**Background**
Builders of small assembly machines want to replace rodless pneumatic cylinders with an electric linear axis that moves a carriage between two end positions. It has to slow down before each end and be able to finish with a slow pressing move. Machine fitters set it up on the unit itself, without a computer. We expect 3,000 a year, as a middle-priced product.

**Goals**
- Stroke 800 mm, speed 180 mm/s, acceleration 4 m/s².
- Payload 2 kg, with the axis mounted in any direction.
- Thrust 40 N in regular use and 85 N at peak.
- Return to a position within ±0.02 mm.
- Carriage loads, taken through the line of its bearings: 300 N towards or away from its face, 150 N sideways, 1.3 N·m about the travel direction and 1.1 N·m about the other two axes.
- Life 5,000 km.
- Operating keys and a status display on the unit.
- Proximity switches can be added later.

**Constraints**
- Along the stroke the body is at most 36 mm wide, because axes stand side by side. The drive is at most 50 mm wide and 90 mm high with its connectors.
- Overall length at most 1,120 mm, mass at most 2.6 kg.
- Supply 24 V DC, 72 W. Power comes by a T-coded four-pin M12 connector. Logic comes by an A-coded eight-pin M12 connector with IO-Link and switching signals. An emergency stop must be able to cut power and leave logic alive.
- Protection IP40, indoors.
- Tool plates fix with four M3 screws on 35 × 22.5 mm and two 2 mm dowels, one midway along each 35 mm side.
- The machine's clamps grip side grooves 2.6 mm high and 1.8 mm deep, starting 2.7 mm above the underside.
- The drive must come off at a NEMA 17 face: M3 on a 31 mm square, 22 mm pilot.

---

**Thrust, speed and a long thin screw**

The hardest case is lifting. Payload and carriage together are 2.08 kg, so at 4 m/s² they need 2.08 × (9.81 + 4) = 29 N. The 40 N of regular thrust covers that.

A toothed belt is the obvious drive for 800 mm. Even on a 20 mm pulley, 40 N asks for 40 × 0.010 = 0.4 N·m. A NEMA 17 stepper with a 30 mm stack holds about 0.35 N·m, so a belt needs a reducer. A ball screw needs none and gives better positioning.

I take an 8 mm screw with 8 mm lead. At 180 mm/s it turns at 180 / 8 × 60 = 1,350 rpm. Whirling sets the limit. With the carriage at the drive end, 857 mm of screw lies between the nut's shoulder and the far bearing, clamped by nut and fixed bearing at one end and supported at the other. Assuming a core of 6.8 mm, the first critical speed is 15.4 / (2π × 0.857²) × 5,150 × 0.0068 / 4 = 29 Hz, or 1,750 rpm. We run at 77 per cent of that. A 4 mm lead would need 2,700 rpm and is out.

The torque for the lift is 29 × 0.008 / (2π × 0.9) = 0.041 N·m. Idle drag adds up to 0.03. Spinning up screw and rotor, about 9 × 10⁻⁶ kg·m², adds 0.028. That makes 0.10 N·m, against an estimated 0.15 N·m from the motor at 1,350 rpm. The same 0.15, less drag, gives (0.15 − 0.03) × 2π × 0.9 / 0.008 = 85 N at steady speed.

The motor sits in line. Beside the axis it would make the unit 32 + 42 = 74 mm wide, and 50 is allowed. The controller goes on top of the motor, where the height is free. Behind the motor it would add another 64 mm of length.

**Carrying the carriage inside 32 mm**

A plain slide with a friction of 0.2 would drag 60 N under the 300 N load, more than the regular thrust. So the carriage runs on recirculating balls: a size 7 rail with a long block. The block is 17 mm wide and the channel 21 mm at the floor, so a second rail doesn't fit, and one rail takes all the roll.

The profile is extruded 6063-T6, 32 mm square, with a 4 mm floor. Twenty M2 screws, 45 mm apart, hold the rail against a datum edge. The rail's seat, that edge and both ends of the profile are milled in one clamping, because they align everything else. The side grooves take the machine's clamps. A second pair of grooves takes proximity switches, which two magnets in the carriage work.

A stainless strip 16.5 mm wide and 0.1 mm thick closes the 10 mm slot. Magnet strips hold it down. It rises 5.6 mm over an acetal saddle in the carriage, on a radius of 35 mm, which bends it to 193,000 × 0.1 / (2 × 35) = 276 MPa. Full-hard 301 yields near 965 MPa, but every pass bends the strip both ways, so its fatigue life is to be tested. An acetal deflector at each end of the carriage lays it back.

**Keeping the screw straight between its bearings**

A double-row bearing, 6 × 17 × 9 mm, in the drive cover takes all the thrust. The far bearing, a 685, slides in its seat with 1 mm to spare at the floor. Over 885 mm, an aluminium profile grows about 0.3 mm more than a steel screw in a 30 K rise, so a second fixed bearing would strain the screw.

Dowelled covers would fix the bearings where the profile's holes happen to lie, not where the nut runs. I leave dowels out. Each cover has 3.6 mm holes for M3 screws and so floats 0.3 mm. The carriage is run up beside the cover, the nut centres the bearing, and the screws are tightened to 1.2 N·m. They then clamp with 4 × 1.2 / (0.2 × 0.003) = 8,000 N, and friction holds 0.15 × 8,000 = 1,200 N sideways. A stalled motor loads the cover along its screws with 0.35 × 2π × 0.9 / 0.008 = 250 N.

A polyurethane buffer in each cover forms the end stop. At full speed the moving parts hold about 0.12 J. Stopping in 1 mm would average 120 N.

**A drive that comes off in one piece**

Two clamp hubs of 7075 and a polyurethane spider join screw and motor without play. They meet unseen inside the housing, so jaws and legs have 0.8 mm lead-ins. The coupling housing bolts to the NEMA 17 face and slides over a 25 mm collar on the drive cover. Four set screws enter a V-groove there, 0.4 mm off its middle, so they bear on one flank and pull the housing against the cover. A 2 mm pin stops it turning.

The motor is a bought stator and rotor between two shields of our own. The air gap is only 0.1 mm, so each shield's spigot and bearing seat are turned in one chucking. A wave washer behind the rear bearing takes up the axial play. A magnet on the shaft's end faces an angle sensor. With 16 bits, one count is 8 / 65,536 mm, far below the ±0.02 mm asked for.

No cable moves with the carriage. Four motor leads and six encoder cores run under hooks on the controller frame's floor and fold back once, so the lid can be lifted 25 mm to unplug them. The two M12 plugs are nutted to the metal lid, so cable pulls don't reach the solder joints. Power and logic have separate fused rails, so an outside relay can cut the motor alone. The driver chip loses about 1.3 W, which a silicone pad helps to lead into the lid.

**What 3,000 a year pays for**

Covers, carriage, coupling housing, shields, cap and lid are die-cast in A380. Seats, close faces, threads and some holes are cut afterwards. From solid, the hollow housing and shields would mostly become chips. Cast outsides therefore have draft. The controller frame, carriage cover, deflectors, saddle, lens and light guide are injection-moulded. Hubs, bearing ring, motor shaft and magnet holder are turned from bar. Screw, guide, bearings, motor kit, plugs and fasteners are bought.

**Order of assembly**

Magnet strips and rail go in first. Carriage, block, nut and screw enter from the far end as one group. The drive cover follows, finger-tight. A key in the hexagon socket at the screw's far end holds the screw while the locknut takes 2 N·m. Then come the bearing ring, the first hub and the end cover, and both covers are centred and tightened. Strip, clamps, deflectors and carriage cover close the axis. The finished drive is pushed on last. For service, four set screws free it again.

**Check against the brief**

- Stroke: not assured. It is 800 mm from buffer to buffer at nominal sizes, with nothing for tolerances. Profile, rail, screw and strips must be lengthened by their sum, out of the brake's room.
- Speed and acceleration: to be tested. The sums hold, but the screw's core and the motor's torque curve need confirming.
- Thrust: 40 N met if it acts at most 1.1 / 40 = 27.5 mm above the screw, which is 8.5 mm above the table. 85 N from the motor to be tested. Pushing at the table's face, 19 mm above the screw, uses up the 1.1 N·m of pitch at 1.1 / 0.019 = 58 N. The peak makes 85 × 0.019 = 1.6 N·m and is missed there: it needs a stronger block, or a second one on the rail, which makes carriage and unit about 10 mm longer.
- Payload: missed where the axis lifts, because the load can sink when the power is cut. With power on, 2 kg is met, with limits. When lifting at 4 m/s², its centre may lie 20 mm above the table. With the axis on its side it may lie 11 mm above, where roll, pitch from the acceleration and side force together use 0.64 + 0.22 + 0.13 = 0.99 of their limits. If the axis also slopes, only 5 mm is left. Whether loads lie so low must be asked of the buyer; if not, the guide must change.
- Carriage loads: the guide is chosen for them one at a time, life to be tested. The table's face is 31 mm above the balls, so roll allows only 1.3 / 0.031 = 42 N sideways there. Whether tools need more is still to be asked too.
- Repeatability: to be tested.
- Life: to be tested. 5,000 km is 625 million turns, so at 40 N the nut needs a dynamic rating of 40 × ∛625 = 342 N.
- Width: met, 32 mm of 36 along the stroke and 43 mm of 50 over the keys. Height: met, 81.1 mm of 90. Length and mass: met without the brake, 1,009.5 mm of 1,120 and 2.33 kg of 2.6. The brake with its housing, the stroke's reserve and any second block may together add 110 mm and 0.27 kg; the mass is to be checked once the brake is chosen.
- 72 W supply: missed on paper, as the two rails may draw 24 × (3 + 0.3) = 79 W. The load rail must be limited to 2.7 A, less the brake's share.
- IO-Link and IP40: to be tested. So are slowing before the ends, slow pressing and set-up by the keys, once the software exists.
- Emergency stop that leaves logic alive: planned, by a relay in the power line, to be tested.
- Connectors, tool pattern, clamp grooves and motor face: met, with T-coded four-pin and A-coded eight-pin M12, M3 on 35 × 22.5 mm with two 2 mm dowel holes, grooves 2.6 × 1.8 mm from 2.7 mm up, and M3 on a 31 mm square with a 22 mm pilot.
- Keys and display: three keys and the light guide are there. Lamps, controller, fuses and angle chip aren't in the model yet.
- Proximity switches: grooves and magnets are there, switching to be tested.
- Price: not costed.

Three more weak spots remain. The model has no brake, so a vertical load can sink without power. Before release, the motor shaft needs a spring-applied brake that closes whenever the motor loses power. To hold payload and carriage it needs at least 2.08 × 9.81 × 0.008 / 2π = 0.026 N·m, and more to stop them. Its size, its place beside the encoder on a longer shaft, its housing and its coil's share of the 72 W have to be worked out. The encoder is absolute over one turn only, so the axis must home against a stop after a power loss. The motor hangs 1.65 mm below the profile's underside, so a flat mounting plate has to end with the profile. That also leaves room for a key to the lowest set screw, which is turned from below. The plate belongs to the machine, so the fitting instructions give this limit.

design.py (build123d, millimetres) builds the pieces and their assembly, and ends with product, the parts list, where each made piece names the folder of its shop programs. Part 1 of 3:

FILE: design.py
"""Ball-screw linear unit, size 32, 800 mm stroke, with an integrated stepper drive.

Most pieces are built about the screw's axis, which is X; their heights are counted from that axis.
"""
import functools
import math

from build123d import *


# ---- General
STROKE, LEAD = 800, 8
STOCK = 0.4  # machining stock on the die castings
LEAD_IN, CAST_RADIUS = 0.3, 0.6
PITCH = {1.6: 0.35, 2: 0.4, 2.5: 0.45, 3: 0.5, 7: 1}
PAN_HEADS = {2: (4, 1.6), 2.2: (4.2, 1.8), 2.5: (5, 2.1)}
PLUS_X, MINUS_X, UP, DOWN = (1, 0, 0), (-1, 0, 0), (0, 0, 1), (0, 0, -1)

# ---- Profile
WIDTH, PROFILE_LENGTH = 32, 889.5
BOTTOM = -19.5
TOP = BOTTOM + WIDTH
RECESS_WIDTH, STRIP_SEAT = 23, 10.8
SLOT_WIDTH, LIP = 10, 8.6  # the slot under the strip and the underside of its lips
FLOOR, ROOM_NARROW, ROOM_WIDE, ROOM_BULGE = -15.5, 10.5, 12.4, -7.2  # the channel
GROOVE_DEPTH, CLAMP_GROOVE, SENSOR_GROOVE = 1.8, (-16.8, -14.2), (-1, 1, 4.5)
PORT_Y, PORT_Z, PORT_OPENING, PORT_THREAD = 13, (-11.5, 8.5), 70, 10.5
PORTS = [(side * PORT_Y, z) for z in PORT_Z for side in (-1, 1)]
MAGNET_STRIP_Y, MAGNET_GROOVE, MAGNET_STRIP = 7.2, (2, 1), (1.7, 0.8)
RAIL_DATUM, SEAT_STOCK = (2, 0.8), 0.3  # the rail's seat, its datum edge and both ends are milled in one clamping
PORT_RELIEF_X, PORT_RELIEF_D, PORT_RELIEF_DEPTH = 0.5, 6.35, 0.8  # room in the floor for a vacuum fitting's thread

# ---- Guide: miniature rail size 7 with a long block
RAIL_WIDTH, RAIL_HEIGHT, RAIL_LENGTH, RAIL_PITCH, RAIL_GRIP = 7, 4.8, 865, 15, 2.5
RAIL_START, RAIL_END_HOLE, RAIL_LEAD_IN = 4, 5, 0.5
RAIL_HOLES = range(RAIL_END_HOLE, RAIL_LENGTH, RAIL_PITCH)
RAIL_SCREWS = RAIL_HOLES[::3]
RACE_Z, RACE_R = 3.4, 0.6
BLOCK_WIDTH, BLOCK_LENGTH, BLOCK_HEIGHT, BLOCK_GAP, BLOCK_THREAD = 17, 30.8, 8, 1.5, 2.5
BLOCK_HOLES = [(x, y) for x in (-6.5, 6.5) for y in (-6, 6)]
BLOCK_TOP = FLOOR + BLOCK_HEIGHT

# ---- Covers: x = 0 on the face that meets the profile
END_COVER, DRIVE_COVER, COVER_TOP, COVER_DRAFT = 4.5, 10.5, 14.5, 1.5
TONGUE_WIDTH, TONGUE_REACH, TONGUE_Z, TONGUE_ARC = 22, 5, (12.7, 15.5), (0.6, 3.2)
CLAMP_SCREWS = [(-2.3, y) for y in (-4.5, 4.5)]
END_POCKET, DRIVE_POCKET = (6.4, 3), (6.2, 3.5)  # width and depth; the drive cover's heads lie 0.5 clear of the coupling housing
COVER_HOLE = 3.6  # each cover floats 0.3 on its screws, so that the ball nut centres its bearing before they are tightened
END_SEAT, DRIVE_SEAT = END_COVER - END_POCKET[1], DRIVE_COVER - DRIVE_POCKET[1]
BOSS_D, END_BOSS, DRIVE_BOSS = 17, 10, 7.5
BUFFER_D, BUFFER_BORE, BUFFER_SUNK, BUFFER_PROUD = 14, 11.7, 2, 2  # pressed in, it still lets the far bearing pass
VACUUM_Z, VACUUM_THREAD, PLUG_HEAD = -12.5, 7, (7.8, 0.9)  # vacuum port M7
FAR_BEARING, FAR_BEARING_X, FAR_SEAT_END = (5, 11, 5), -2, -1  # 685, floating
FIXED_BEARING, FIXED_BEARING_X = (6, 17, 9), 2  # double row 30/6
SHOULDER_BORE = 10.6
COLLAR_D, COLLAR_LENGTH = 25, 8
VEE_X, VEE_DEPTH, VEE_FLOOR = 4.3, 1.7, 1.6  # groove for the housing's set screws
RING_THREAD, RING_PITCH, RING_LENGTH, RING_NOSE, RING_BORE, RING_SLOT = 18, 0.75, 6, 3, 12.5, (3, 1.2)
RING_TAP, RING_TAP_BORE = 5.7, 7  # depths in the collar
PIN_D, PIN_LENGTH, PIN_SUNK, PIN_AT = 2, 6, 3.5, (-7.5, -12.7)  # anti-twist pin

# ---- Cover strip
STRIP_WIDTH, STRIP_THICK = 16.5, 0.1  # hard-rolled, with rounded edges
STRIP_LIFT, STRIP_RAMP = 5.6, 27.5  # its wave through the carriage
STRIP_RADIUS = (STRIP_RAMP**2 + STRIP_LIFT**2) / (4 * STRIP_LIFT)
STRIP_LENGTH = PROFILE_LENGTH - 0.4
CLAMP_PLATE, CLAMP_PAD = (4.4, 20, 1.1), (9, 0.4)
ANVIL_WIDTH, ANVIL_FOOT = 9.2, 6.8  # stands in the slot, so that the clamp screws (0.2 N m) spare the lips

# ---- Carriage: x = 0 in the middle of the table
TABLE_Z, TABLE_LENGTH, TABLE_WIDTH, TABLE_UNDER = 19, 59, 30.5, 12.9
PAD_Y, PAD_LENGTH, PAD_EDGES = 11.25, 45, (8.7, 13.9)
TABLE_HOLES = [(x, y) for x in (-17.5, 17.5) for y in (-PAD_Y, PAD_Y)]  # M3 on 35 x 22.5, dowels 2 H8 between them
NOTCHES, NOTCH_WIDTH, NOTCH_Z = [(7.5, -PAD_Y), (-7.5, PAD_Y)], 6.8, 16.1
LUG_LENGTH, LUG_Y, LUG_TOP, LUG_HOLES = 22, 15.1, 15.7, (-9.5, 9.5)  # seat for a switch flag
BODY_X, BODY_Y, BODY_SHOULDER, BODY_TOP, BODY_BORE = (-30, 22), 9, 6.6, 7.8, 8.6
NECK_Y, SLAB_LENGTH, SLAB_Y, SLAB_Z = 4.5, 20, 11, (11.5, 13.9)
BLOCK_DATUM_Y, BLOCK_DATUM_Z = 10, (-9.1, -4)  # shoulder for the guide block, on the side of the rail's datum edge
HORN_REACH, HORN_Y, HORN_TOP, HORN_PLAY = 28, 12.2, 14.6, 0.15  # the table's bars run on as horns that carry the deflectors
BLOCK_SCREW_SEAT, BLOCK_SCREW_HOLE, ACCESS_D, BODY_DRAFT, CARRIAGE_DRAFT = 4.5, 2.1, 4.2, 1.2, 0.6
SWITCH_MAGNET, SWITCH_MAGNET_X, SWITCH_MAGNET_Y = (4, 2), -16, 6.6
NUT_D, NUT_LENGTH, NUT_THREAD, NUT_NOSE = 15.5, 16, 12, 8  # ball nut with an M12 x 1 nose
HOOD_TOP, HOOD_WALL, HOOD_SLOPE, HOOD_SCREW_SEAT = 18.4, 1.1, (5, 1.7), 17.1
DEFLECTOR_X, DEFLECTOR_WIDTH, DEFLECTOR_TOP = (22.7, 29.8), 19.8, 15.3
DEFLECTOR_NECK, DEFLECTOR_BODY, DEFLECTOR_WALL, SOLE_RADIUS = 28.2, (22, 15.9), 1.6, 20  # behind the cover's end wall
DEFLECTOR_GAP, SADDLE_WIDTH, HOOD_PLAY = 0.3, 16.8, 0.2

# ---- Screw and coupling
SCREW_D, SHAFT_D, LOCK_PITCH, LOCK_LENGTH, LOCKNUT_HEIGHT = 8, 5, 0.75, 6.2, 5.2
JOURNAL_D = SHAFT_D + 0.004  # k5 in the motor's bearings 625, which have C3 clearance
FAR_JOURNAL_D = SHAFT_D + 0.008  # m5, as the screw's end is hollow, in the bearing 685, which has C3 clearance
KEY_SOCKET = (3, 4)  # hexagon in the screw's far end, across flats and deep: it holds the screw against the locknut's torque
HUB_D, HUB_LENGTH, HUB_GAP, HUB_SETTING = 16.5, 7.5, 6.2, 19.3
JAW_LENGTH, JAW_ANGLE, JAW_BORE = 5.5, 45, 9
JAW_LEAD_IN = 0.8  # on the flanks of jaws and legs, which meet unseen
SPIDER_PRELOAD, SPIDER_PLAY = 2.5, 0.3  # degrees a leg; along the axis, each side
SLIT_WIDTH, SLIT_END, HUB_SCREW_Z, HUB_SCREW_SEAT = 0.8, -5, 5.3, 2.5

# ---- Coupling housing: x = 0 on the drive cover
HOUSING_LENGTH, HOUSING_ROOT, HOUSING_CHAMFER = 40, 30.4, 4.6
HOUSING_DRAFT = 0.85  # the tube tapers to leave the die
FLANGE_WIDTH, FLANGE_THICK, FLANGE_GRIP = 42, 6.5, 6
SET_SCREW_ANGLES = [16 + 90 * k for k in range(4)]
SET_SCREW_X = VEE_X + 0.4  # their 45 degree points bear on the groove's outer flank, and so draw the housing onto the cover
SET_SCREW_POINT = 2  # ISO 4026 M3: 1.75 to 2, which stop 0.47 to 0.6 above the groove's floor
SET_SCREW_TIP = COLLAR_D / 2 - VEE_DEPTH + SET_SCREW_X + SET_SCREW_POINT / 2 - VEE_X - VEE_FLOOR / 2

# ---- Motor: x = 0 on its face; NEMA 17, pilot 22, M3 on a 31 square
MOTOR_WIDTH, SHIELD_CHAMFER, STACK_CHAMFER = 42.3, 4, 6.9
PILOT_D, PILOT_LENGTH = 22, 2
MOTOR_HOLES = [(y, z) for y in (-15.5, 15.5) for z in (-15.5, 15.5)]
SHIELD_LENGTH, STACK_LENGTH, REAR_LENGTH, CAP_THICK = 10, 29.5, 22.5, 3
SHIELD_DRAFT, REAR_DRAFT = 1, 0.8  # both shields taper away from the stator
REAR_X = SHIELD_LENGTH + STACK_LENGTH
MOTOR_LENGTH = REAR_X + REAR_LENGTH + CAP_THICK
MOTOR_TOP = MOTOR_WIDTH / 2
SPIGOT_D, SPIGOT_LENGTH, COIL_ROOM = 38.5, 1, 36  # the spigots, js7 in the stator's H7 seats, centre the rotor in its air gap
MOTOR_BEARING, BEARING_BOSS, BEARING_LIP = (5, 16, 5), 20.5, 10  # 625
FRONT_BEARING_X, REAR_BEARING_X, WAVE_GAP, BULKHEAD = 1, 4, 0.7, 2  # each in its own shield
WAVE_STRIP, WAVE_FREE = 0.15, 1.25  # the wave washer springs back from flat, as it lies while the coupling is pushed together
ROTOR_D, ROTOR_LENGTH, ROTOR_SEAT, SHAFT_X = 24, 27, 7, (-20, 51)
ROTOR_FIT_D, ROTOR_COLLAR = ROTOR_SEAT - 0.02, (7.8, 3.5)  # the rotor slides on up to a collar and is bonded
POLES, POLE_WIDTH, SLOT_D, COIL_R = 8, 5, 35, (13.6, 16.3)
ENCODER_MAGNET, ENCODER_X, ENCODER_SCREWS = (6, 2.5), 17, (-13, 13)  # the magnet, grade N35, stands 2.1 off the angle chip
HOLDER_D, HOLDER_BORES, HOLDER_LENGTHS = 7.8, (5.03, 6.05), (2.3, 2)  # centres that magnet: on the shaft, round the magnet
ENCODER_BOARD, ENCODER_SOCKET_AT = (32, -7, 10), (-6.5, 6.5)  # width, lower and upper edge
CABLE_NOTCH, LEAD_WINDOW = 21, (0, 13.7, 11.6, 5.6)  # the window lets the motor's plug pass
BUSH_FLANGE, BUSH_SLOT, BUSH_SLIT = (13.2, 7.2, 1), (4.8, 1.5), 1
TIE_LENGTH, TIE_HEAD, TIE_HEAD_RIM = 60, 5.6, 0.35  # DIN 965
FRAME_SCREW_X, FRAME_SCREW_Y = (6, 46.5), 11.5

# ---- Controller, in the motor's coordinates
BOX_X, BOX_CORNER, BOX_DRAFT, BOX_WALL = (0.5, 64.5), 2, 2.5, 2
BOX_MIDDLE, BOX_LENGTH = sum(BOX_X) / 2, BOX_X[1] - BOX_X[0]
SEAM_Z = MOTOR_TOP + 14.2
LID_Z, PLATFORM_Z, RAMP_ANGLE = SEAM_Z + 6, SEAM_Z + 13.4, 40
LID_SCREW_X, LID_SCREW_Y, LID_SCREW_SEATS, LID_POCKET = (4.2, 60.8), 17.6, (LID_Z - 2, PLATFORM_Z - 3.4), 4.6
M12_X, M12_Y, M12_HEIGHT, M12_FLANGE, M12_D = 51.5, 11, 11.2, (14.8, 1), 12  # M12 x 1 to EN 61076-2-101 and -111
M12_MOUTH, M12_BORE, M12_LINER, M12_LIP = 10, 8.3, 9.4, 0.6
M12_PANEL, M12_NECK, M12_FLAT, M12_PLAY, M12_BOSS = 2, 5, 5.3, 0.1, 17  # a threaded neck with a flat passes a D-shaped hole of the lid
M12_NUT, M12_NUT_SLOT = (14.8, 2.5), (1.6, 0.8)  # a slotted ring nut clamps it there
M12_STOP, M12_STANDOFF = 0.5, 2.5  # the carrier's shoulder inside the flange, and its end above the board
LAMPS, LAMP_Y, LAMP_D = [8.5 + 5.1 * k for k in range(6)], -10.6, 2.5
BAR_X, BAR_Y, BAR_LENGTH, BAR_WIDTH = 21, -15.8, 19.5, 2.2
GUIDE_PLAY = 0.3  # of the light guide in the lid's windows
KEY_X, KEY_Z, KEY_PITCH, KEY_HEIGHT, KEY_WIDTHS = 23, 28.3, 10.75, 7, (9, 7.5)
KEY_PROUD = 1
MAT_LENGTH, MAT_THICK, MAT_RIB = 32, 0.8, (26, 1.2, 0.8)
PLUNGER, PLUNGER_UP = (3.4, 1.6, 0.95), 1.1  # the plungers pass under the board and rest 0.15 off the switches
MAT_BEAD, MAT_POST, MAT_POST_X, MAT_SQUEEZE = (1.2, 1.3), (2, 1.4, 6.4), 15.7, 0.1  # upright slots grip both ends of the mat
STATUS_X, STATUS_D, SWITCH_Z = 41.5, 2, 29.7
BOARD_Z, BOARD_THICK, BOARD_X, BOARD_Y, BOARD_NOTCH = 30.4, 1.6, (3.5, 61.5), 17.2, (4.2, 3)
KEY_CUTBACK = 0.6  # of the board's edge behind the keys
BOARD_SCREWS = [(7.5, -4), (7.5, 10), (36.5, 0), (57.6, 0)]  # the last one earths the lid
BRIDGE_AT, BRIDGE_BODY, PAD_THICK = (21.5, 9), (4.4, 9.7, 1.1), 1  # HTSSOP-28
SWITCH_Y, MOTOR_SOCKET_AT, SIGNAL_SOCKET_AT = -14.9, (27.5, 9), (32, -7.5)
EARTH_SPRING_AT, EARTH_SPRING = (FRAME_SCREW_X[1], FRAME_SCREW_Y), (2.4, 4.4, 0.15)  # bears on a frame screw and so earths the motor
LEAD_D, LEAD_PITCH, CORE_D, CORE_PITCH = 1, 1.1, 0.6, 1  # two ribbons: the motor's and the encoder's
FOLD_X, HOOK_X, HOOK_LENGTH, HOOK_WALL = 14.5, 41, 4, 1.2  # each runs under a hook on the frame's floor and folds back once
FENCE_Y, FENCE_END, FENCE_HEIGHT = 7.4, 50, 2  # each hook's root runs on as a fence between its ribbon and the frame screw's head
LEAD_Y, CORE_Y = FENCE_Y - 2 * LEAD_PITCH, 3 * CORE_PITCH - FENCE_Y
HOOKS = [(LEAD_Y, 4 * LEAD_PITCH, LEAD_D), (CORE_Y, 6 * CORE_PITCH, CORE_D)]
# Contacts are counted anticlockwise round the mouth, with the key between 1 and 2; both keys point to -X
M12_KEY = 180
POWER_CIRCLE, POWER_ANGLES, POWER_CONTACT = 5.8, (-45, 45, 135, 225), (1.5, 1)  # T-coded, EN 61076-2-111; contact and solder tail
LOGIC_CIRCLE, LOGIC_ANGLES, LOGIC_CONTACT = 5.5, (-33, 33, 90, 135, 180, 225, 270), (0.8, 0.8)  # A-coded, EN 61076-2-101; 8 is in the middle
POWER_PINS, LOGIC_PINS = ([(d / 2 * math.cos(math.radians(M12_KEY + a)), d / 2 * math.sin(math.radians(M12_KEY + a))) for a in angles]
                          for d, angles in ((POWER_CIRCLE, POWER_ANGLES), (LOGIC_CIRCLE, LOGIC_ANGLES)))
LOGIC_PINS.append((0, 0))
POWER_HOLE, LOGIC_HOLE, BOARD_HOLE = 1.3, 1.1, 2.7

# ---- Where things stand along the axis
AXIS_Z = MOTOR_TOP
PROFILE_X = END_COVER
DRIVE_X = PROFILE_X + PROFILE_LENGTH
HOUSING_X = DRIVE_X + DRIVE_COVER
MOTOR_X = HOUSING_X + HOUSING_LENGTH
CARRIAGE_X = DRIVE_X - DRIVE_BOSS - BUFFER_PROUD - NUT_LENGTH - BODY_X[1]
AXIS_HUB_X = MOTOR_X - HUB_SETTING - HUB_GAP


# ---- Sketches and features that several pieces share
def tan(degrees):
    return math.tan(math.radians(degrees))


def across(x):
    """The plane square to the axis at x."""
    return Plane.YZ.offset(x)


def outline(points, plane=Plane.XY, radius=0):
    """A polygon, rounded all round by radius, or at each point that has a radius as its third number."""
    with BuildSketch(plane) as sketch:
        with BuildLine():
            Polyline(*(point[:2] for point in points), close=True)
        make_face()
        if radius:
            fillet(sketch.vertices(), radius)
        for u, v, corner in (point for point in points if point[2:]):
            fillet(sketch.vertices().sort_by_distance((u, v, 0))[0], corner)
    return sketch.sketch


def both_sides(half):
    return [*half, *((-y, z) for y, z in reversed(half))]


def chamfered_square(width, corner):
    a, b = width / 2, width / 2 - corner
    return both_sides([(b, -a), (a, -b), (a, b), (b, a)])


def turn(points, mode=Mode.ADD, at=(0, 0, 0), along=PLUS_X):
    """Revolves a half section, given as (distance along the axis, diameter) or (distance, diameter, corner radius)."""
    axis = Plane(at, z_dir=along)
    plane = Plane(at, x_dir=along, z_dir=axis.x_dir)
    revolve(outline([(x, d / 2, *corner) for x, d, *corner in points], plane), Axis(at, along), mode=mode)


def post(at, along, d, length, draft=0, mode=Mode.ADD, tip=0):
    """A boss, pin or cored hole that narrows by its draft and is rounded at its tip."""
    end = (length, d - 2 * length * tan(draft))
    turn([(0, 0), (0, d), (*end, tip) if tip else end, (length, 0)], mode, at, along)


def blend_root(builder, x, d):
    """Rounds the foot of a boss that stands on the axis."""
    fillet([e for e in builder.edges().filter_by(GeomType.CIRCLE) if abs(e.radius - d / 2) < 0.01 and (e.arc_center - Vector(x, 0, 0)).length < 0.01], CAST_RADIUS)


def drill(at, along, d, depth):
    turn([(-1, 0), (-1, d), (depth, d), (depth + d / 2 / tan(59), 0)], Mode.SUBTRACT, at, along)


def tap(at, along, d, thread, depth=None):
    if depth:
        drill(at, along, d - PITCH[d], depth)
    turn([(-1, 0), (-1, d), (thread, d), (thread, 0)], Mode.SUBTRACT, at, along)


def radial(angle):
    """The direction that leans from +Z toward -Y by this angle."""
    return Vector(0, -math.sin(math.radians(angle)), math.cos(math.radians(angle)))


# ---- The axis
@functools.cache
def profile_section(stock=0):
    """With stock: as extruded."""
    side, groove = WIDTH / 2, WIDTH / 2 - GROOVE_DEPTH
    step, mouth = ROOM_WIDE - ROOM_NARROW, (PORT_Y - ROOM_NARROW) * tan(PORT_OPENING / 2)
    with BuildSketch() as section:
        with BuildLine():
            Polyline(*both_sides([
                (side, BOTTOM), (side, CLAMP_GROOVE[0]), (groove, CLAMP_GROOVE[0]), (groove, CLAMP_GROOVE[1]), (side, CLAMP_GROOVE[1]),
                (side, SENSOR_GROOVE[0]), (groove, SENSOR_GROOVE[0]), (groove, SENSOR_GROOVE[1]), (side, SENSOR_GROOVE[2]),
                (side, TOP), (RECESS_WIDTH / 2, TOP), (RECESS_WIDTH / 2, STRIP_SEAT), (SLOT_WIDTH / 2, STRIP_SEAT), (SLOT_WIDTH / 2, LIP),
                (ROOM_NARROW - 1, LIP), (ROOM_NARROW, LIP - 0.3), (PORT_Y, PORT_Z[1]), (ROOM_WIDE, PORT_Z[1] - 2.2),
                (ROOM_WIDE, ROOM_BULGE), (ROOM_NARROW, ROOM_BULGE - step), (ROOM_NARROW, PORT_Z[0] + mouth), (PORT_Y, PORT_Z[0]), (ROOM_NARROW, PORT_Z[0] - mouth), (ROOM_NARROW, FLOOR)]), close=True)
        make_face()
        fillet([v for v in section.vertices() if abs(v.X) == side and v.Y in (BOTTOM, TOP)], 1)
        fillet([v for v in section.vertices() if abs(v.X) in (side, groove, SLOT_WIDTH / 2) and BOTTOM + 2 < v.Y < TOP - 1.5], 0.4)
        fillet([v for v in section.vertices() if abs(v.X) in (ROOM_NARROW, ROOM_WIDE)], 0.5)
        # Grooves for the magnet strips, and four open screw ports
        with Locations((-MAGNET_STRIP_Y, STRIP_SEAT), (MAGNET_STRIP_Y, STRIP_SEAT)):
            Rectangle(*MAGNET_GROOVE, align=(Align.CENTER, Align.MAX), mode=Mode.SUBTRACT)
        with Locations(*PORTS):
            Circle((3 - PITCH[3]) / 2, mode=Mode.SUBTRACT)
        # Datum edge for the rail
        with Locations((RAIL_WIDTH / 2 - stock, FLOOR)):
            Rectangle(RAIL_DATUM[0] + stock, RAIL_DATUM[1], align=Align.MIN)
        if stock:
            with Locations((0, FLOOR)):
                Rectangle(RAIL_WIDTH + 2 * stock, stock, align=(Align.CENTER, Align.MIN))
    return section.sketch


def make_profile():
    with BuildPart() as profile:
        extrude(Plane.YZ * profile_section(), PROFILE_LENGTH, dir=PLUS_X)
        for y, z in PORTS:
            tap((0, y, z), PLUS_X, 3, PORT_THREAD)
            tap((PROFILE_LENGTH, y, z), MINUS_X, 3, PORT_THREAD)
        post((PORT_RELIEF_X, 0, FLOOR), DOWN, PORT_RELIEF_D, PORT_RELIEF_DEPTH, mode=Mode.SUBTRACT)
        with Locations(*((RAIL_START + x, 0, BOTTOM) for x in RAIL_SCREWS)):
            Cylinder(1, FLOOR - BOTTOM, align=(Align.CENTER, Align.CENTER, Align.MIN), mode=Mode.SUBTRACT)
    return profile.part


def cover_plate(thick):
    """What both covers share: the plate, and the tongue over the strip."""
    with BuildPart() as plate:
        with BuildSketch(Plane.YZ):
            with Locations((0, (BOTTOM + COVER_TOP) / 2)):
                RectangleRounded(WIDTH, COVER_TOP - BOTTOM, 1.8)
        extrude(amount=thick, taper=COVER_DRAFT)
        fillet(plate.faces().sort_by(Axis.X)[-1].edges(), 1.2)
        with BuildPart():
            with BuildSketch(Plane.YZ):
                with Locations((0, sum(TONGUE_Z) / 2)):
                    Rectangle(TONGUE_WIDTH, TONGUE_Z[1] - TONGUE_Z[0])
            extrude(amount=TONGUE_REACH + 1, both=True, taper=COVER_DRAFT)
            with BuildSketch() as plan:
                half = TONGUE_WIDTH / 2 + 0.1
                with BuildLine():
                    Polyline((TONGUE_ARC[0], half), (-TONGUE_REACH, half), (-TONGUE_REACH, -half), (TONGUE_ARC[0], -half))
                    ThreePointArc((TONGUE_ARC[0], -half), (TONGUE_ARC[1], 0), (TONGUE_ARC[0], half))
                make_face()
                fillet(plan.vertices().group_by(Axis.X)[0], 2.5)
            extrude(amount=20, mode=Mode.INTERSECT)
    return plate.part


def strip_anvil():
    extrude(outline(both_sides([(ANVIL_WIDTH / 2, ANVIL_FOOT), (ANVIL_WIDTH / 2, STRIP_SEAT)]), Plane.YZ), TONGUE_REACH, dir=MINUS_X, taper=0.5)


def cover_screw_holes(seat, width, height):
    """Four cored holes, each under a pocket for the head that opens to the side."""
    for y, z in PORTS:
        with BuildSketch(across(seat)) as pocket:
            with Locations((y + math.copysign(3, y), z)):
                SlotCenterToCenter(6, width)
        extrude(pocket.sketch, height, taper=-1.5, mode=Mode.SUBTRACT)
        post((seat, y, z), MINUS_X, COVER_HOLE, seat, -2, Mode.SUBTRACT)


@functools.cache
def end_cover_casting():
    seat = FAR_BEARING[1] - 0.5
    with BuildPart() as cover:
        add(cover_plate(END_COVER))
        post((0, 0, 0), MINUS_X, BOSS_D, END_BOSS, COVER_DRAFT)
        blend_root(cover, 0, BOSS_D)
        strip_anvil()
        cover_screw_holes(END_SEAT, *END_POCKET)
        post((-END_BOSS, 0, 0), PLUS_X, BUFFER_D + 0.1, BUFFER_SUNK, 3, Mode.SUBTRACT)
        post((BUFFER_SUNK - END_BOSS, 0, 0), PLUS_X, seat, END_BOSS - BUFFER_SUNK + 2, 1.8, Mode.SUBTRACT, CAST_RADIUS)
        post((END_COVER, 0, VACUUM_Z), MINUS_X, PLUG_HEAD[0] + 0.4, PLUG_HEAD[1], 5, Mode.SUBTRACT)
        post((END_COVER, 0, VACUUM_Z), MINUS_X, 5.6, END_COVER, 3, Mode.SUBTRACT)
    return cover.part


def make_end_cover():
    with BuildPart() as cover:
        add(end_cover_casting())
        mouth, seat = BUFFER_SUNK - END_BOSS, FAR_BEARING[1]
        turn([(mouth, 0), (mouth, seat + 2 * LEAD_IN), (mouth + LEAD_IN, seat), (FAR_SEAT_END, seat), (FAR_SEAT_END, 0)], Mode.SUBTRACT)
        tap((END_COVER, 0, VACUUM_Z), MINUS_X, VACUUM_THREAD, END_COVER)
        for x, y in CLAMP_SCREWS:
            tap((x, y, TONGUE_Z[1]), DOWN, 3, TONGUE_Z[1] - TONGUE_Z[0])
    return cover.part


@functools.cache
def drive_cover_casting():
    face, end = DRIVE_COVER + STOCK, DRIVE_COVER + COLLAR_LENGTH
    with BuildPart() as cover:
        add(cover_plate(face))
        post((0, 0, 0), MINUS_X, BOSS_D, DRIVE_BOSS, COVER_DRAFT)
        blend_root(cover, 0, BOSS_D)
        strip_anvil()
        post((face, 0, 0), PLUS_X, COLLAR_D + 1, end - face, 2)
        blend_root(cover, face, COLLAR_D + 1)
        cover_screw_holes(DRIVE_SEAT, DRIVE_POCKET[0], end - DRIVE_SEAT)
        post((-DRIVE_BOSS, 0, 0), PLUS_X, BUFFER_D + 0.1, BUFFER_SUNK, 3, Mode.SUBTRACT)
        post((end, 0, 0), MINUS_X, FIXED_BEARING[1] - 0.4, end - FIXED_BEARING_X - STOCK, 1.5, Mode.SUBTRACT, CAST_RADIUS)
        post((FIXED_BEARING_X + STOCK, 0, 0), MINUS_X, SHOULDER_BORE, DRIVE_BOSS + 1, 2.5, Mode.SUBTRACT)
        # Pockets that keep the walls even
        with BuildSketch(Plane.YZ):
            with Locations((-12.2, -1.5), (12.2, -1.5)):
                RectangleRounded(3.6, 11, 1.2)
            with Locations((0, -14.5)):
                RectangleRounded(10, 5, 1.2)
        extrude(amount=DRIVE_COVER - 3.5, taper=3, mode=Mode.SUBTRACT)
        fillet(cover.edges(Select.LAST).group_by(Axis.X)[-1], 0.6)
    return cover.part


def collar_contour():
    """The turned outside of the drive cover, from the collar's end to the face."""
    face, end, d = DRIVE_COVER, DRIVE_COVER + COLLAR_LENGTH, COLLAR_D - 0.04
    vee, root, floor = DRIVE_COVER + VEE_X, COLLAR_D - 2 * VEE_DEPTH, VEE_FLOOR / 2
    return [(end, d - 2 * LEAD_IN), (end - LEAD_IN, d), (vee + floor + VEE_DEPTH, d), (vee + floor, root), (vee - floor, root), (vee - floor - VEE_DEPTH, d), (face, d)]


def make_drive_cover():
    end, seat, core = DRIVE_COVER + COLLAR_LENGTH, FIXED_BEARING[1], RING_THREAD - RING_PITCH
    with BuildPart() as cover:
        add(drive_cover_casting())
        turn([*collar_contour(), (DRIVE_COVER, 60), (end, 60)], Mode.SUBTRACT)
        turn([(end, 0), (end, RING_THREAD), (end - RING_TAP, RING_THREAD), (end - RING_TAP, core), (end - RING_TAP_BORE, core),
              (end - RING_TAP_BORE - LEAD_IN, seat), (FIXED_BEARING_X, seat), (FIXED_BEARING_X, 0)], Mode.SUBTRACT)
        drill((DRIVE_COVER, *PIN_AT), MINUS_X, PIN_D - 0.02, PIN_SUNK + 0.5)
        for x, y in CLAMP_SCREWS:
            tap((x, y, TONGUE_Z[1]), DOWN, 3, TONGUE_Z[1] - TONGUE_Z[0])
    return cover.part


def make_port_plug():
    """z = 0 under the head."""
    with BuildPart() as plug:
        post((0, 0, 0), UP, PLUG_HEAD[0], PLUG_HEAD[1], 3)
        post((0, 0, 0), DOWN, VACUUM_THREAD, END_COVER - PLUG_HEAD[1] - 0.2)
        with BuildSketch(Plane.XY.offset(PLUG_HEAD[1])):
            RegularPolygon(2.08, 6, major_radius=False)
        extrude(amount=-3, taper=1, mode=Mode.SUBTRACT)
    return plug.part


def make_buffer():
    """x = 0 on the floor of its pocket."""
    length = BUFFER_SUNK + BUFFER_PROUD
    with BuildPart() as buffer:
        turn([(0, BUFFER_BORE), (0, BUFFER_D - 0.2), (BUFFER_SUNK - 1.2, BUFFER_D + 0.3), (BUFFER_SUNK, BUFFER_D + 0.4), (length, BUFFER_D + 0.1), (length, BUFFER_BORE + 0.2)])
    return buffer.part


def make_bearing_ring():
    """x = 0 on the fixed bearing's outer ring."""
    nose = FIXED_BEARING[1] - 0.3
    with BuildPart() as ring:
        turn([(0, RING_BORE), (0, nose), (RING_NOSE - 0.65, nose), (RING_NOSE, RING_THREAD), (RING_LENGTH - 0.5, RING_THREAD), (RING_LENGTH, RING_THREAD - 1), (RING_LENGTH, RING_BORE)])
        with Locations((RING_LENGTH, 0, 0)):
            Box(2 * RING_SLOT[1], 2 * RING_THREAD, RING_SLOT[0], mode=Mode.SUBTRACT)
    return ring.part


def make_cover_strip():
    """x = 0 under the middle of the table, where the strip rides over the saddle."""
    start = PROFILE_X + (PROFILE_LENGTH - STRIP_LENGTH) / 2 - CARRIAGE_X
    lean = math.asin(STRIP_RAMP / 2 / STRIP_RADIUS)
    with BuildPart() as strip:
        with BuildSketch(Plane.XZ):
            with BuildLine():
                for up in (0, STRIP_THICK):
                    z = STRIP_SEAT + up
                    x_turn, z_turn = STRIP_RAMP / 2 + up * math.sin(lean), STRIP_SEAT + STRIP_LIFT / 2 + up * math.cos(lean)
                    Line((start, z), (-STRIP_RAMP, z))
                    TangentArc((-STRIP_RAMP, z), (-x_turn, z_turn), tangent=(1, 0))
                    ThreePointArc((-x_turn, z_turn), (0, z + STRIP_LIFT), (x_turn, z_turn))
                    TangentArc((STRIP_RAMP, z), (x_turn, z_turn), tangent=(-1, 0))
                    Line((STRIP_RAMP, z), (start + STRIP_LENGTH, z))
                for x in (start, start + STRIP_LENGTH):
                    Line((x, STRIP_SEAT), (x, STRIP_SEAT + STRIP_THICK))
            make_face()
        extrude(amount=STRIP_WIDTH / 2, both=True)
    return strip.part


def make_strip_clamp():
    """z = 0 on the strip, which only the pad touches."""
    with BuildPart() as clamp:
        with BuildSketch(Plane.XY.offset(CLAMP_PAD[1])):
            RectangleRounded(*CLAMP_PLATE[:2], 1)
        extrude(amount=CLAMP_PLATE[2], taper=3)
        with BuildSketch(Plane.XY.offset(CLAMP_PAD[1])):
            RectangleRounded(CLAMP_PLATE[0], CLAMP_PAD[0], 0.5)
        extrude(amount=-CLAMP_PAD[1], taper=5)
    return clamp.part


def make_magnet_strip():
    with BuildPart() as strip:
        Box(STRIP_LENGTH, *MAGNET_STRIP, align=(Align.CENTER, Align.CENTER, Align.MIN))
    return strip.part


def rail_section(play=0):
    with BuildSketch(Plane.YZ) as section:
        Rectangle(RAIL_WIDTH + 2 * play, RAIL_HEIGHT + play, align=(Align.CENTER, Align.MIN))
        with Locations((-RAIL_WIDTH / 2, RACE_Z), (RAIL_WIDTH / 2, RACE_Z)):
            Circle(RACE_R - play, mode=Mode.SUBTRACT)
    return section.sketch


def make_guide_rail():
    with BuildPart() as rail:
        Box(RAIL_LENGTH, RAIL_WIDTH, RAIL_HEIGHT, align=(Align.MIN, Align.CENTER, Align.MIN))
        chamfer(rail.edges().filter_by(Axis.Z) + rail.edges().filter_by(Axis.Y).group_by(Axis.Z)[-1], RAIL_LEAD_IN)
        extrude(rail_section(), RAIL_LENGTH, mode=Mode.INTERSECT)
        with Locations(*((x, 0, RAIL_HEIGHT) for x in RAIL_HOLES)):
            CounterBoreHole(1.2, 2.1, RAIL_HEIGHT - RAIL_GRIP)
    return rail.part


def make_guide_block():
    """z = 0 under the rail."""
    with BuildPart() as block:
        with Locations((0, 0, BLOCK_GAP)):
            Box(BLOCK_LENGTH - 9, BLOCK_WIDTH, BLOCK_HEIGHT - BLOCK_GAP, align=(Align.CENTER, Align.CENTER, Align.MIN))
            Box(BLOCK_LENGTH, BLOCK_WIDTH - 0.6, BLOCK_HEIGHT - BLOCK_GAP - 0.4, align=(Align.CENTER, Align.CENTER, Align.MIN))
        extrude(rail_section(0.02), BLOCK_LENGTH, both=True, mode=Mode.SUBTRACT)
        for way in (-1, 1):
            mouth = outline(both_sides([(RAIL_WIDTH / 2 + 2 * LEAD_IN, 0), (RAIL_WIDTH / 2 + 2 * LEAD_IN, RAIL_HEIGHT + 2 * LEAD_IN)]), across(way * BLOCK_LENGTH / 2))
            extrude(mouth, 2 * LEAD_IN, dir=(-way, 0, 0), taper=45, mode=Mode.SUBTRACT)
        for x, y in BLOCK_HOLES:
            tap((x, y, BLOCK_HEIGHT), DOWN, 2, BLOCK_THREAD)
    return block.part


def make_ball_screw():
    """In the unit's coordinates along the axis; the ball track lies inside the bought unit."""
    start, seat = PROFILE_X - FAR_BEARING_X, DRIVE_X + FIXED_BEARING_X
    shoulder, lock, d = start + FAR_BEARING[2], seat + FIXED_BEARING[2] + LOCK_LENGTH, FIXED_BEARING[0]
    with BuildPart() as screw:
        turn([(start, 0), (start, SHAFT_D - 0.6), (start + 0.3, FAR_JOURNAL_D), (shoulder, FAR_JOURNAL_D), (shoulder, 6.5), (shoulder + 1, SCREW_D), (seat, SCREW_D), (seat, d),
              (lock - 0.5, d), (lock, SHAFT_D), (AXIS_HUB_X - 0.3, SHAFT_D), (AXIS_HUB_X, SHAFT_D - 0.6), (AXIS_HUB_X, 0)])
        flats, depth = KEY_SOCKET
        with BuildSketch(across(start)):
            RegularPolygon(flats / 2 + 0.02, 6, major_radius=False)
        extrude(amount=depth, mode=Mode.SUBTRACT)
        post((start, 0, 0), PLUS_X, flats + 2 * LEAD_IN, 2 * LEAD_IN, 45, Mode.SUBTRACT)
    return screw.part


def make_ball_nut():
    """x = 0 on the shoulder that seats on the carriage."""
    bore = SCREW_D + 0.1
    with BuildPart() as nut:
        turn([(-NUT_NOSE, bore), (-NUT_NOSE, NUT_THREAD - 1), (0.5 - NUT_NOSE, NUT_THREAD), (0, NUT_THREAD), (0, NUT_D), (NUT_LENGTH - 0.5, NUT_D), (NUT_LENGTH, NUT_D - 1), (NUT_LENGTH, bore)])
        with Locations((NUT_LENGTH / 2, -8, 0), (NUT_LENGTH / 2, 8, 0)):
            Box(6, 2, 10, mode=Mode.SUBTRACT)
    return nut.part


# ---- The carriage
def horns(play=0):
    """Their section in the middle of the table; with play, that of the deflector's grooves, which bear on their undersides."""
    with BuildSketch(Plane.YZ) as section:
        with Locations(*((way * (PAD_EDGES[0] + HORN_Y) / 2, TABLE_UNDER) for way in (-1, 1))):
            Rectangle(HORN_Y - PAD_EDGES[0] + 2 * play, HORN_TOP - TABLE_UNDER + play, align=(Align.CENTER, Align.MIN))
    return section.sketch


@functools.cache
def carriage_casting():
    with BuildPart() as carriage:
        low = BLOCK_TOP - STOCK + BODY_X[0] * tan(BODY_DRAFT)
        body = outline(both_sides([(BODY_Y, low), (BODY_Y, BODY_SHOULDER), (NECK_Y + 0.9, BODY_SHOULDER), (NECK_Y - 0.3, BODY_TOP)]), Plane.YZ, 0.8)
        extrude(body, -BODY_X[0], dir=MINUS_X, taper=BODY_DRAFT)
        extrude(body, BODY_X[1] + STOCK, dir=PLUS_X, taper=BODY_DRAFT)
        inner = BLOCK_WIDTH / 2 - 1.5 * STOCK
        datum = outline([(inner, BLOCK_DATUM_Z[0]), (BLOCK_DATUM_Y, BLOCK_DATUM_Z[0]), (BLOCK_DATUM_Y, BLOCK_DATUM_Z[1]), (inner, BLOCK_DATUM_Z[1] + 2)], Plane.YZ, 0.5)
        extrude(datum, -BODY_X[0], dir=MINUS_X, taper=CARRIAGE_DRAFT)
        extrude(datum, BODY_X[1] + STOCK, dir=PLUS_X, taper=CARRIAGE_DRAFT)
        # Neck through the slot, and the slab that carries the table's two bars
        neck = outline(both_sides([(NECK_Y, BODY_SHOULDER - 1), (NECK_Y, SLAB_Z[0]), (SLAB_Y, SLAB_Z[0]), (SLAB_Y, SLAB_Z[1])]), Plane.YZ, 0.6)
        extrude(neck, SLAB_LENGTH / 2, both=True, taper=CARRIAGE_DRAFT)
        with BuildSketch(Plane.YZ):
            with Locations(*((way * sum(PAD_EDGES) / 2, TABLE_UNDER) for way in (-1, 1))):
                Rectangle(PAD_EDGES[1] - PAD_EDGES[0], TABLE_Z + STOCK + 0.1 - TABLE_UNDER, align=(Align.CENTER, Align.MIN))
        extrude(amount=PAD_LENGTH / 2, both=True, taper=CARRIAGE_DRAFT)
        extrude(horns(), HORN_REACH, both=True, taper=CARRIAGE_DRAFT)
        with BuildSketch(Plane.YZ):
            with Locations(*((way * (LUG_Y - 1.5), TABLE_UNDER) for way in (-1, 1))):
                Rectangle(3, LUG_TOP - TABLE_UNDER, align=(Align.CENTER, Align.MIN))
        extrude(amount=LUG_LENGTH / 2, both=True, taper=CARRIAGE_DRAFT)
        # Way for the screw, cored small from both ends and drilled in line with the nut's thread
        post((0, 0, 0), MINUS_X, BODY_BORE - 2, -BODY_X[0], -1.4, Mode.SUBTRACT)
        post((0, 0, 0), PLUS_X, BODY_BORE - 2, BODY_X[1] + STOCK, -1.8, Mode.SUBTRACT)
    return carriage.part


def make_carriage():
    above = (Align.CENTER, Align.CENTER, Align.MIN)
    with BuildPart() as carriage:
        add(carriage_casting())
        with Locations((0, 0, TABLE_Z)):
            Box(80, 40, 2, align=above, mode=Mode.SUBTRACT)
        with Locations((0, BLOCK_WIDTH / 2, BLOCK_TOP)):
            Box(80, 40, 2, align=(Align.CENTER, Align.MAX, Align.MAX), mode=Mode.SUBTRACT)
        with Locations((BODY_X[1] + 1, 0, 0)):
            Box(2, 24, 20, mode=Mode.SUBTRACT)
        drill((BODY_X[1], 0, 0), MINUS_X, BODY_BORE, BODY_X[1] - BODY_X[0])
        drill((BODY_X[1], 0, 0), MINUS_X, NUT_THREAD - 1, NUT_NOSE + 3.5)
        post((BODY_X[1], 0, 0), MINUS_X, NUT_THREAD, NUT_NOSE + 1.5, mode=Mode.SUBTRACT)
        for x, y in NOTCHES:
            with Locations((x, y, NOTCH_Z)):
                Box(NOTCH_WIDTH, 8, 5, align=above, mode=Mode.SUBTRACT)
            tap((x, y, NOTCH_Z), DOWN, 2, NOTCH_Z - SLAB_Z[0])
        for x, y in TABLE_HOLES:
            tap((x, y, TABLE_Z), DOWN, 3, TABLE_Z - TABLE_UNDER)
        for x, y in BLOCK_HOLES:
            post((x, y, BLOCK_SCREW_SEAT), UP, ACCESS_D, SLAB_Z[1] - BLOCK_SCREW_SEAT, mode=Mode.SUBTRACT)
            post((x, y, BLOCK_SCREW_SEAT), DOWN, BLOCK_SCREW_HOLE, BLOCK_SCREW_SEAT - BLOCK_TOP, mode=Mode.SUBTRACT)
        for way in (-1, 1):
            post((0, way * PAD_Y, TABLE_Z), DOWN, 2, TABLE_Z - SLAB_Z[0], mode=Mode.SUBTRACT)
            post((SWITCH_MAGNET_X, way * SWITCH_MAGNET_Y, 0), (0, way, 0), SWITCH_MAGNET[0] + 0.1, 3, mode=Mode.SUBTRACT)
            for x in LUG_HOLES:
                tap((x, way * LUG_Y, (TABLE_UNDER + LUG_TOP) / 2), (0, -way, 0), 1.6, 2.5, 3.2)
    return carriage.part


def hood_body(inset):
    """The carriage cover's outside, or with an inset the room under it."""
    half, top = TABLE_LENGTH / 2, HOOD_TOP - inset
    with BuildPart() as body:
        with BuildSketch(Plane.XY.offset(TABLE_UNDER)):
            RectangleRounded(TABLE_LENGTH - 2 * inset, TABLE_WIDTH - 2 * inset, 2.5 - inset)
        extrude(amount=HOOD_TOP - TABLE_UNDER + 1, taper=1)
        side = outline(both_sides([(half, TABLE_UNDER), (half, top - HOOD_SLOPE[1]), (half - HOOD_SLOPE[0], top)]), Plane.XZ)
        extrude(side, TABLE_WIDTH, both=True, mode=Mode.INTERSECT)
    return body.part


@functools.cache
def make_carriage_cover():
    ceiling, play = HOOD_TOP - HOOD_WALL, HOOD_PLAY
    with BuildPart() as hood:
        add(hood_body(0))
        chamfer(hood.edges().filter_by(Axis.X).group_by(Axis.Z)[-1], 0.4)
        add(hood_body(HOOD_WALL), mode=Mode.SUBTRACT)
        for x, y in NOTCHES:
            # Windows for a long and a short pad, with the screw's bridge between them; under a knock the rim bears on the pad
            middle = math.copysign(sum(PAD_EDGES) / 2, y)
            with BuildSketch(Plane.XY.offset(NOTCH_Z)):
                for start, end in ((-PAD_LENGTH / 2 - play, x - NOTCH_WIDTH / 2 + play), (x + NOTCH_WIDTH / 2 - play, PAD_LENGTH / 2 + play)):
                    with Locations(((start + end) / 2, middle)):
                        Rectangle(end - start, PAD_EDGES[1] - PAD_EDGES[0] + 2 * play)
            extrude(amount=3, mode=Mode.SUBTRACT)
            post((x, y, ceiling), DOWN, 5.2, ceiling - NOTCH_Z, 2)
            post((x, y, HOOD_SCREW_SEAT), UP, 4.2, 2, -2, Mode.SUBTRACT)
            post((x, y, NOTCH_Z), UP, 2.3, 2, mode=Mode.SUBTRACT)
        # Gaps in the skirt for the flag seats and the deflectors
        for plane, width, top, reach in ((Plane.XZ, LUG_LENGTH, LUG_TOP + play, 14), (Plane.YZ, DEFLECTOR_WIDTH, DEFLECTOR_TOP + play, 28)):
            gap = both_sides([(width / 2 + play + 0.15, TABLE_UNDER), (width / 2 + play, top)])
            for way in (-1, 1):
                extrude(outline(gap, plane.offset(way * reach)), 2, dir=plane.z_dir * way, mode=Mode.SUBTRACT)
    return hood.part


@functools.cache
def make_deflector():
    """Lays the strip back onto the profile at one end of the carriage. It slides onto the horns, which take the strip's push; the cover only keeps it there."""
    sole, (width, top) = STRIP_SEAT + STRIP_THICK + DEFLECTOR_GAP, DEFLECTOR_BODY
    neck, length = across(DEFLECTOR_NECK), DEFLECTOR_NECK - DEFLECTOR_X[0]
    with BuildPart() as deflector:
        extrude(outline(both_sides([(width / 2, sole), (width / 2, top)]), neck, 0.4), length, dir=MINUS_X, taper=1)
        with BuildSketch(Plane.XZ):
            with Locations((DEFLECTOR_NECK, sole + SOLE_RADIUS)):
                Circle(SOLE_RADIUS)
        extrude(amount=WIDTH, both=True, mode=Mode.INTERSECT)
        extrude(horns(HORN_PLAY), DEFLECTOR_NECK, taper=CARRIAGE_DRAFT, mode=Mode.SUBTRACT)
        inside = PAD_EDGES[0] - DEFLECTOR_WALL
        extrude(outline(both_sides([(inside, sole + 2), (inside, top + 2)]), neck, 0.6), length, dir=MINUS_X, taper=-1, mode=Mode.SUBTRACT)
        # The nose that shows in the cover's end
        extrude(outline(both_sides([(DEFLECTOR_WIDTH / 2, sole), (DEFLECTOR_WIDTH / 2, DEFLECTOR_TOP)]), neck, 0.6), DEFLECTOR_X[1] - DEFLECTOR_NECK, dir=PLUS_X, taper=3)
        chamfer(deflector.faces().sort_by(Axis.X)[-1].edges(), LEAD_IN)
    return deflector.part


@functools.cache
def make_strip_saddle():
    with BuildPart() as saddle:
        with BuildSketch(Plane.XY.offset(SLAB_Z[1])):
            RectangleRounded(SLAB_LENGTH, SADDLE_WIDTH, 1)
        extrude(amount=3, taper=1)
        with BuildSketch(Plane.XZ):
            with Locations((0, STRIP_SEAT + STRIP_LIFT - STRIP_RADIUS)):
                Circle(STRIP_RADIUS)
        extrude(amount=STRIP_WIDTH, both=True, mode=Mode.INTERSECT)
        for x, y in BLOCK_HOLES[::3]:
            turn([(0, 2.2), (0, ACCESS_D + 0.08), (1.7, ACCESS_D + 0.08), (2, ACCESS_D - 0.3), (2, 2.3)], at=(x, y, SLAB_Z[1]), along=DOWN)
    return saddle.part


# ---- The coupling
def sectors(x, angles, span, radius):
    with BuildSketch(across(x)) as sketch:
        for angle in angles:
            with Locations(Rot(0, 0, angle)):
                Polygon((0, 0), (radius, -radius * tan(span / 2)), (radius, radius * tan(span / 2)), align=None)
    return sketch.sketch


def flank_lead_ins(x, way, middles, span, start):
    """Chamfers both flanks of each jaw or leg from this radius outward, at its end x, which faces this way along the axis."""
    for middle in middles:
        for side in (-1, 1):
            out = radial(middle + side * span / 2)
            plane = Plane(Vector(x, 0, 0) + out * start, x_dir=PLUS_X, z_dir=out)
            wedge = [(way, -side * (JAW_LEAD_IN + 1)), (way, side * 0.1), (-way * (JAW_LEAD_IN + 0.1), side * 0.1)]
            extrude(outline([(u, -v) for u, v in wedge], plane), HUB_D / 2, dir=out, mode=Mode.SUBTRACT)

def make_coupling_hub():
    """x = 0 at the roots of the two jaws."""
    middle = -HUB_LENGTH / 2
    with BuildPart() as hub:
        turn([(-HUB_LENGTH, SHAFT_D + 2 * LEAD_IN), (-HUB_LENGTH, HUB_D - 2 * LEAD_IN), (LEAD_IN - HUB_LENGTH, HUB_D), (JAW_LENGTH - LEAD_IN, HUB_D), (JAW_LENGTH, HUB_D - 2 * LEAD_IN),
              (JAW_LENGTH, JAW_BORE + 2 * LEAD_IN), (JAW_LENGTH - LEAD_IN, JAW_BORE), (0, JAW_BORE), (0, SHAFT_D), (LEAD_IN - HUB_LENGTH, SHAFT_D)])
        extrude(sectors(0, (90, 270), 180 - JAW_ANGLE, HUB_D), JAW_LENGTH, mode=Mode.SUBTRACT)
        flank_lead_ins(JAW_LENGTH, 1, (90, 270), JAW_ANGLE, JAW_BORE / 2 - 1)
        with Locations((0, 0, SLIT_END)):
            Box(40, SLIT_WIDTH, HUB_D, align=(Align.CENTER, Align.CENTER, Align.MIN), mode=Mode.SUBTRACT)
        post((middle, HUB_SCREW_SEAT, HUB_SCREW_Z), (0, 1, 0), 4.8, HUB_D, mode=Mode.SUBTRACT)
        post((middle, 0, HUB_SCREW_Z), (0, 1, 0), 2.7, HUB_D, mode=Mode.SUBTRACT)
        post((middle, 0, HUB_SCREW_Z), (0, -1, 0), 2.5, HUB_D, mode=Mode.SUBTRACT)
    return hub.part


@functools.cache
def make_spider():
    """x = 0 in its middle plane; the legs are a little wider than the gaps between the jaws."""
    with BuildPart() as spider:
        with BuildSketch(Plane.YZ) as star:
            add(sectors(0, range(45, 360, 90), 90 - JAW_ANGLE + SPIDER_PRELOAD, HUB_D).moved(Plane.YZ.location.inverse()))
            Circle(JAW_BORE / 2 - 0.3)
            Circle(HUB_D / 2 - 0.2, mode=Mode.INTERSECT)
            fillet([v for v in star.vertices() if math.hypot(v.X, v.Y) > JAW_BORE / 2], 0.6)
            Circle(SHAFT_D / 2 + 0.25, mode=Mode.SUBTRACT)
        extrude(amount=HUB_GAP / 2 - SPIDER_PLAY, both=True)
        for way in (-1, 1):
            flank_lead_ins(way * (HUB_GAP / 2 - SPIDER_PLAY), way, range(45, 360, 90), 90 - JAW_ANGLE + SPIDER_PRELOAD, JAW_BORE / 2 - 0.25)
    return spider.part


@functools.cache
def coupling_housing_casting():
    back, root = HOUSING_LENGTH + STOCK, HOUSING_LENGTH - FLANGE_THICK
    with BuildPart() as housing:
        extrude(outline(chamfered_square(FLANGE_WIDTH + 0.2, 3.6), across(back), 2), back - root, dir=MINUS_X, taper=1.5)
        extrude(outline(chamfered_square(HOUSING_ROOT, HOUSING_CHAMFER), across(root), 1.5), root + STOCK, dir=MINUS_X, taper=HOUSING_DRAFT)
        fillet(housing.faces().filter_by(Axis.X).sort_by(Axis.X)[1].inner_wires()[0].edges(), 2.5)
        post((-STOCK, 0, 0), PLUS_X, COLLAR_D - 0.5, root + 2.5, 1, Mode.SUBTRACT)
        post((back, 0, 0), MINUS_X, PILOT_D - 0.6, FLANGE_THICK, 2, Mode.SUBTRACT)
        for y, z in MOTOR_HOLES:
            post((HOUSING_LENGTH - FLANGE_GRIP, y, z), MINUS_X, 6, 3.5, -3, Mode.SUBTRACT)
            post((HOUSING_LENGTH - FLANGE_GRIP, y, z), PLUS_X, 3.4, FLANGE_THICK, -2, Mode.SUBTRACT)
    return housing.part


def make_coupling_housing():
    seat, back = COLLAR_LENGTH + 1, HOUSING_LENGTH
    with BuildPart() as housing:
        add(coupling_housing_casting())
        turn([(-1, 0), (-1, 70), (0, 70), (0, COLLAR_D + 2 * LEAD_IN), (LEAD_IN, COLLAR_D), (seat, COLLAR_D), (seat, PILOT_D),
              (back - LEAD_IN, PILOT_D), (back, PILOT_D + 2 * LEAD_IN), (back, 70), (back + 1, 70), (back + 1, 0)], Mode.SUBTRACT)
        for angle in SET_SCREW_ANGLES:
            tap(Vector(SET_SCREW_X, 0, 0) + radial(angle) * 16, -radial(angle), 3, 5)
        drill((0, *PIN_AT), PLUS_X, PIN_D + 0.1, PIN_LENGTH - PIN_SUNK + 0.5)
    return housing.part


# ---- The motor
def motor_outline(x, corner=SHIELD_CHAMFER):
    return outline(chamfered_square(MOTOR_WIDTH, corner), across(x), 1.5)


@functools.cache
def front_shield_casting():
    back, boss = SHIELD_LENGTH + STOCK, FRONT_BEARING_X + MOTOR_BEARING[2] + 0.5
    with BuildPart() as shield:
        extrude(motor_outline(back), back + STOCK, dir=MINUS_X, taper=SHIELD_DRAFT)
        post((-STOCK, 0, 0), MINUS_X, PILOT_D + 1, PILOT_LENGTH - STOCK, 4)
        post((back, 0, 0), PLUS_X, SPIGOT_D + 0.9, SPIGOT_LENGTH - STOCK, 5)
        turn([(SHIELD_LENGTH + SPIGOT_LENGTH, 0), (SHIELD_LENGTH + SPIGOT_LENGTH, COIL_ROOM), (3, COIL_ROOM - 0.8, 1.2), (3, BEARING_BOSS + 0.4, 1.2),
              (boss, BEARING_BOSS), (boss, MOTOR_BEARING[1] - 0.6), (FRONT_BEARING_X + STOCK, MOTOR_BEARING[1] - 1.1, CAST_RADIUS), (FRONT_BEARING_X + STOCK, BEARING_LIP + 0.4),
              (-PILOT_LENGTH, BEARING_LIP), (-PILOT_LENGTH, 0)], Mode.SUBTRACT)
    return shield.part


def make_front_shield():
    boss, seat, pilot, spigot = FRONT_BEARING_X + MOTOR_BEARING[2] + 0.5, MOTOR_BEARING[1], PILOT_D - 0.04, SPIGOT_D
    with BuildPart() as shield:
        add(front_shield_casting())
        turn([(-PILOT_LENGTH, pilot - 2 * LEAD_IN), (LEAD_IN - PILOT_LENGTH, pilot), (0, pilot), (0, 70), (-PILOT_LENGTH, 70)], Mode.SUBTRACT)
        end = SHIELD_LENGTH + SPIGOT_LENGTH
        turn([(end, spigot - 2 * LEAD_IN), (end - LEAD_IN, spigot), (SHIELD_LENGTH, spigot), (SHIELD_LENGTH, 70), (end, 70)], Mode.SUBTRACT)
        turn([(boss, 0), (boss, seat + 2 * LEAD_IN), (boss - LEAD_IN, seat), (FRONT_BEARING_X, seat), (FRONT_BEARING_X, 0)], Mode.SUBTRACT)
        for y, z in MOTOR_HOLES:
            tap((0, y, z), PLUS_X, 3, SHIELD_LENGTH)
        for y in (-FRAME_SCREW_Y, FRAME_SCREW_Y):
            tap((FRAME_SCREW_X[0], y, MOTOR_TOP), DOWN, 2.5, 4.8, 5.6)
    return shield.part


REAR_SEAT = (REAR_BEARING_X - 0.5, REAR_BEARING_X + MOTOR_BEARING[2] + WAVE_GAP)
BULKHEAD_X = (REAR_SEAT[1] - 0.5, REAR_SEAT[1] + BULKHEAD)


@functools.cache
def rear_housing_casting():
    """x = 0 on the stator. The bulkhead carries the bearing; the encoder's room lies behind it."""
    with BuildPart() as housing:
        extrude(motor_outline(-STOCK), REAR_LENGTH + STOCK, dir=PLUS_X, taper=REAR_DRAFT)
        post((-STOCK, 0, 0), MINUS_X, SPIGOT_D + 0.9, SPIGOT_LENGTH - STOCK, 5)
        front = BULKHEAD_X[0]
        turn([(-SPIGOT_LENGTH, 0), (-SPIGOT_LENGTH, COIL_ROOM), (front, COIL_ROOM - 0.9, 1.2), (front, BEARING_BOSS + 0.6, 1.2),
              (REAR_SEAT[0], BEARING_BOSS), (REAR_SEAT[0], MOTOR_BEARING[1] - 0.6), (REAR_SEAT[1] - STOCK, MOTOR_BEARING[1] - 1.2, CAST_RADIUS), (REAR_SEAT[1] - STOCK, BEARING_LIP + 0.3),
              (BULKHEAD_X[1], BEARING_LIP), (BULKHEAD_X[1], COIL_ROOM, CAST_RADIUS), (REAR_LENGTH, COIL_ROOM + 1), (REAR_LENGTH, 0)], Mode.SUBTRACT)
        for y in ENCODER_SCREWS:
            post((BULKHEAD_X[1], y, 0), PLUS_X, 6, ENCODER_X - BULKHEAD_X[1], 3)
        # Ways for the motor's leads and the encoder's cable
        with BuildSketch(across(REAR_LENGTH)):
            with Locations((0, MOTOR_TOP - 3)):
                RectangleRounded(CABLE_NOTCH + 0.8, 14, 1.5)
        extrude(amount=BULKHEAD_X[1] - REAR_LENGTH, taper=2, mode=Mode.SUBTRACT)
        with BuildSketch(across(BULKHEAD_X[1])):
            with Locations(LEAD_WINDOW[:2]):
                RectangleRounded(*LEAD_WINDOW[2:], 0.8)
        extrude(amount=-BULKHEAD - 1.5, taper=3, mode=Mode.SUBTRACT)
    return housing.part


def make_rear_housing():
    seat, spigot = MOTOR_BEARING[1], SPIGOT_D
    with BuildPart() as housing:
        add(rear_housing_casting())
        turn([(-SPIGOT_LENGTH, spigot - 2 * LEAD_IN), (LEAD_IN - SPIGOT_LENGTH, spigot), (0, spigot), (0, 70), (-SPIGOT_LENGTH, 70)], Mode.SUBTRACT)
        turn([(REAR_SEAT[0], 0), (REAR_SEAT[0], seat + 2 * LEAD_IN), (REAR_SEAT[0] + LEAD_IN, seat), (REAR_SEAT[1], seat), (REAR_SEAT[1], 0)], Mode.SUBTRACT)
        for y, z in MOTOR_HOLES:
            drill((0, y, z), PLUS_X, 3.4, REAR_LENGTH)
        for y in ENCODER_SCREWS:
            tap((ENCODER_X, y, 0), MINUS_X, 2.5, ENCODER_X - BULKHEAD_X[0])
        for y in (-FRAME_SCREW_Y, FRAME_SCREW_Y):
            tap((FRAME_SCREW_X[1] - REAR_X, y, MOTOR_TOP), DOWN, 2.5, 4.8, 5.6)
    return housing.part
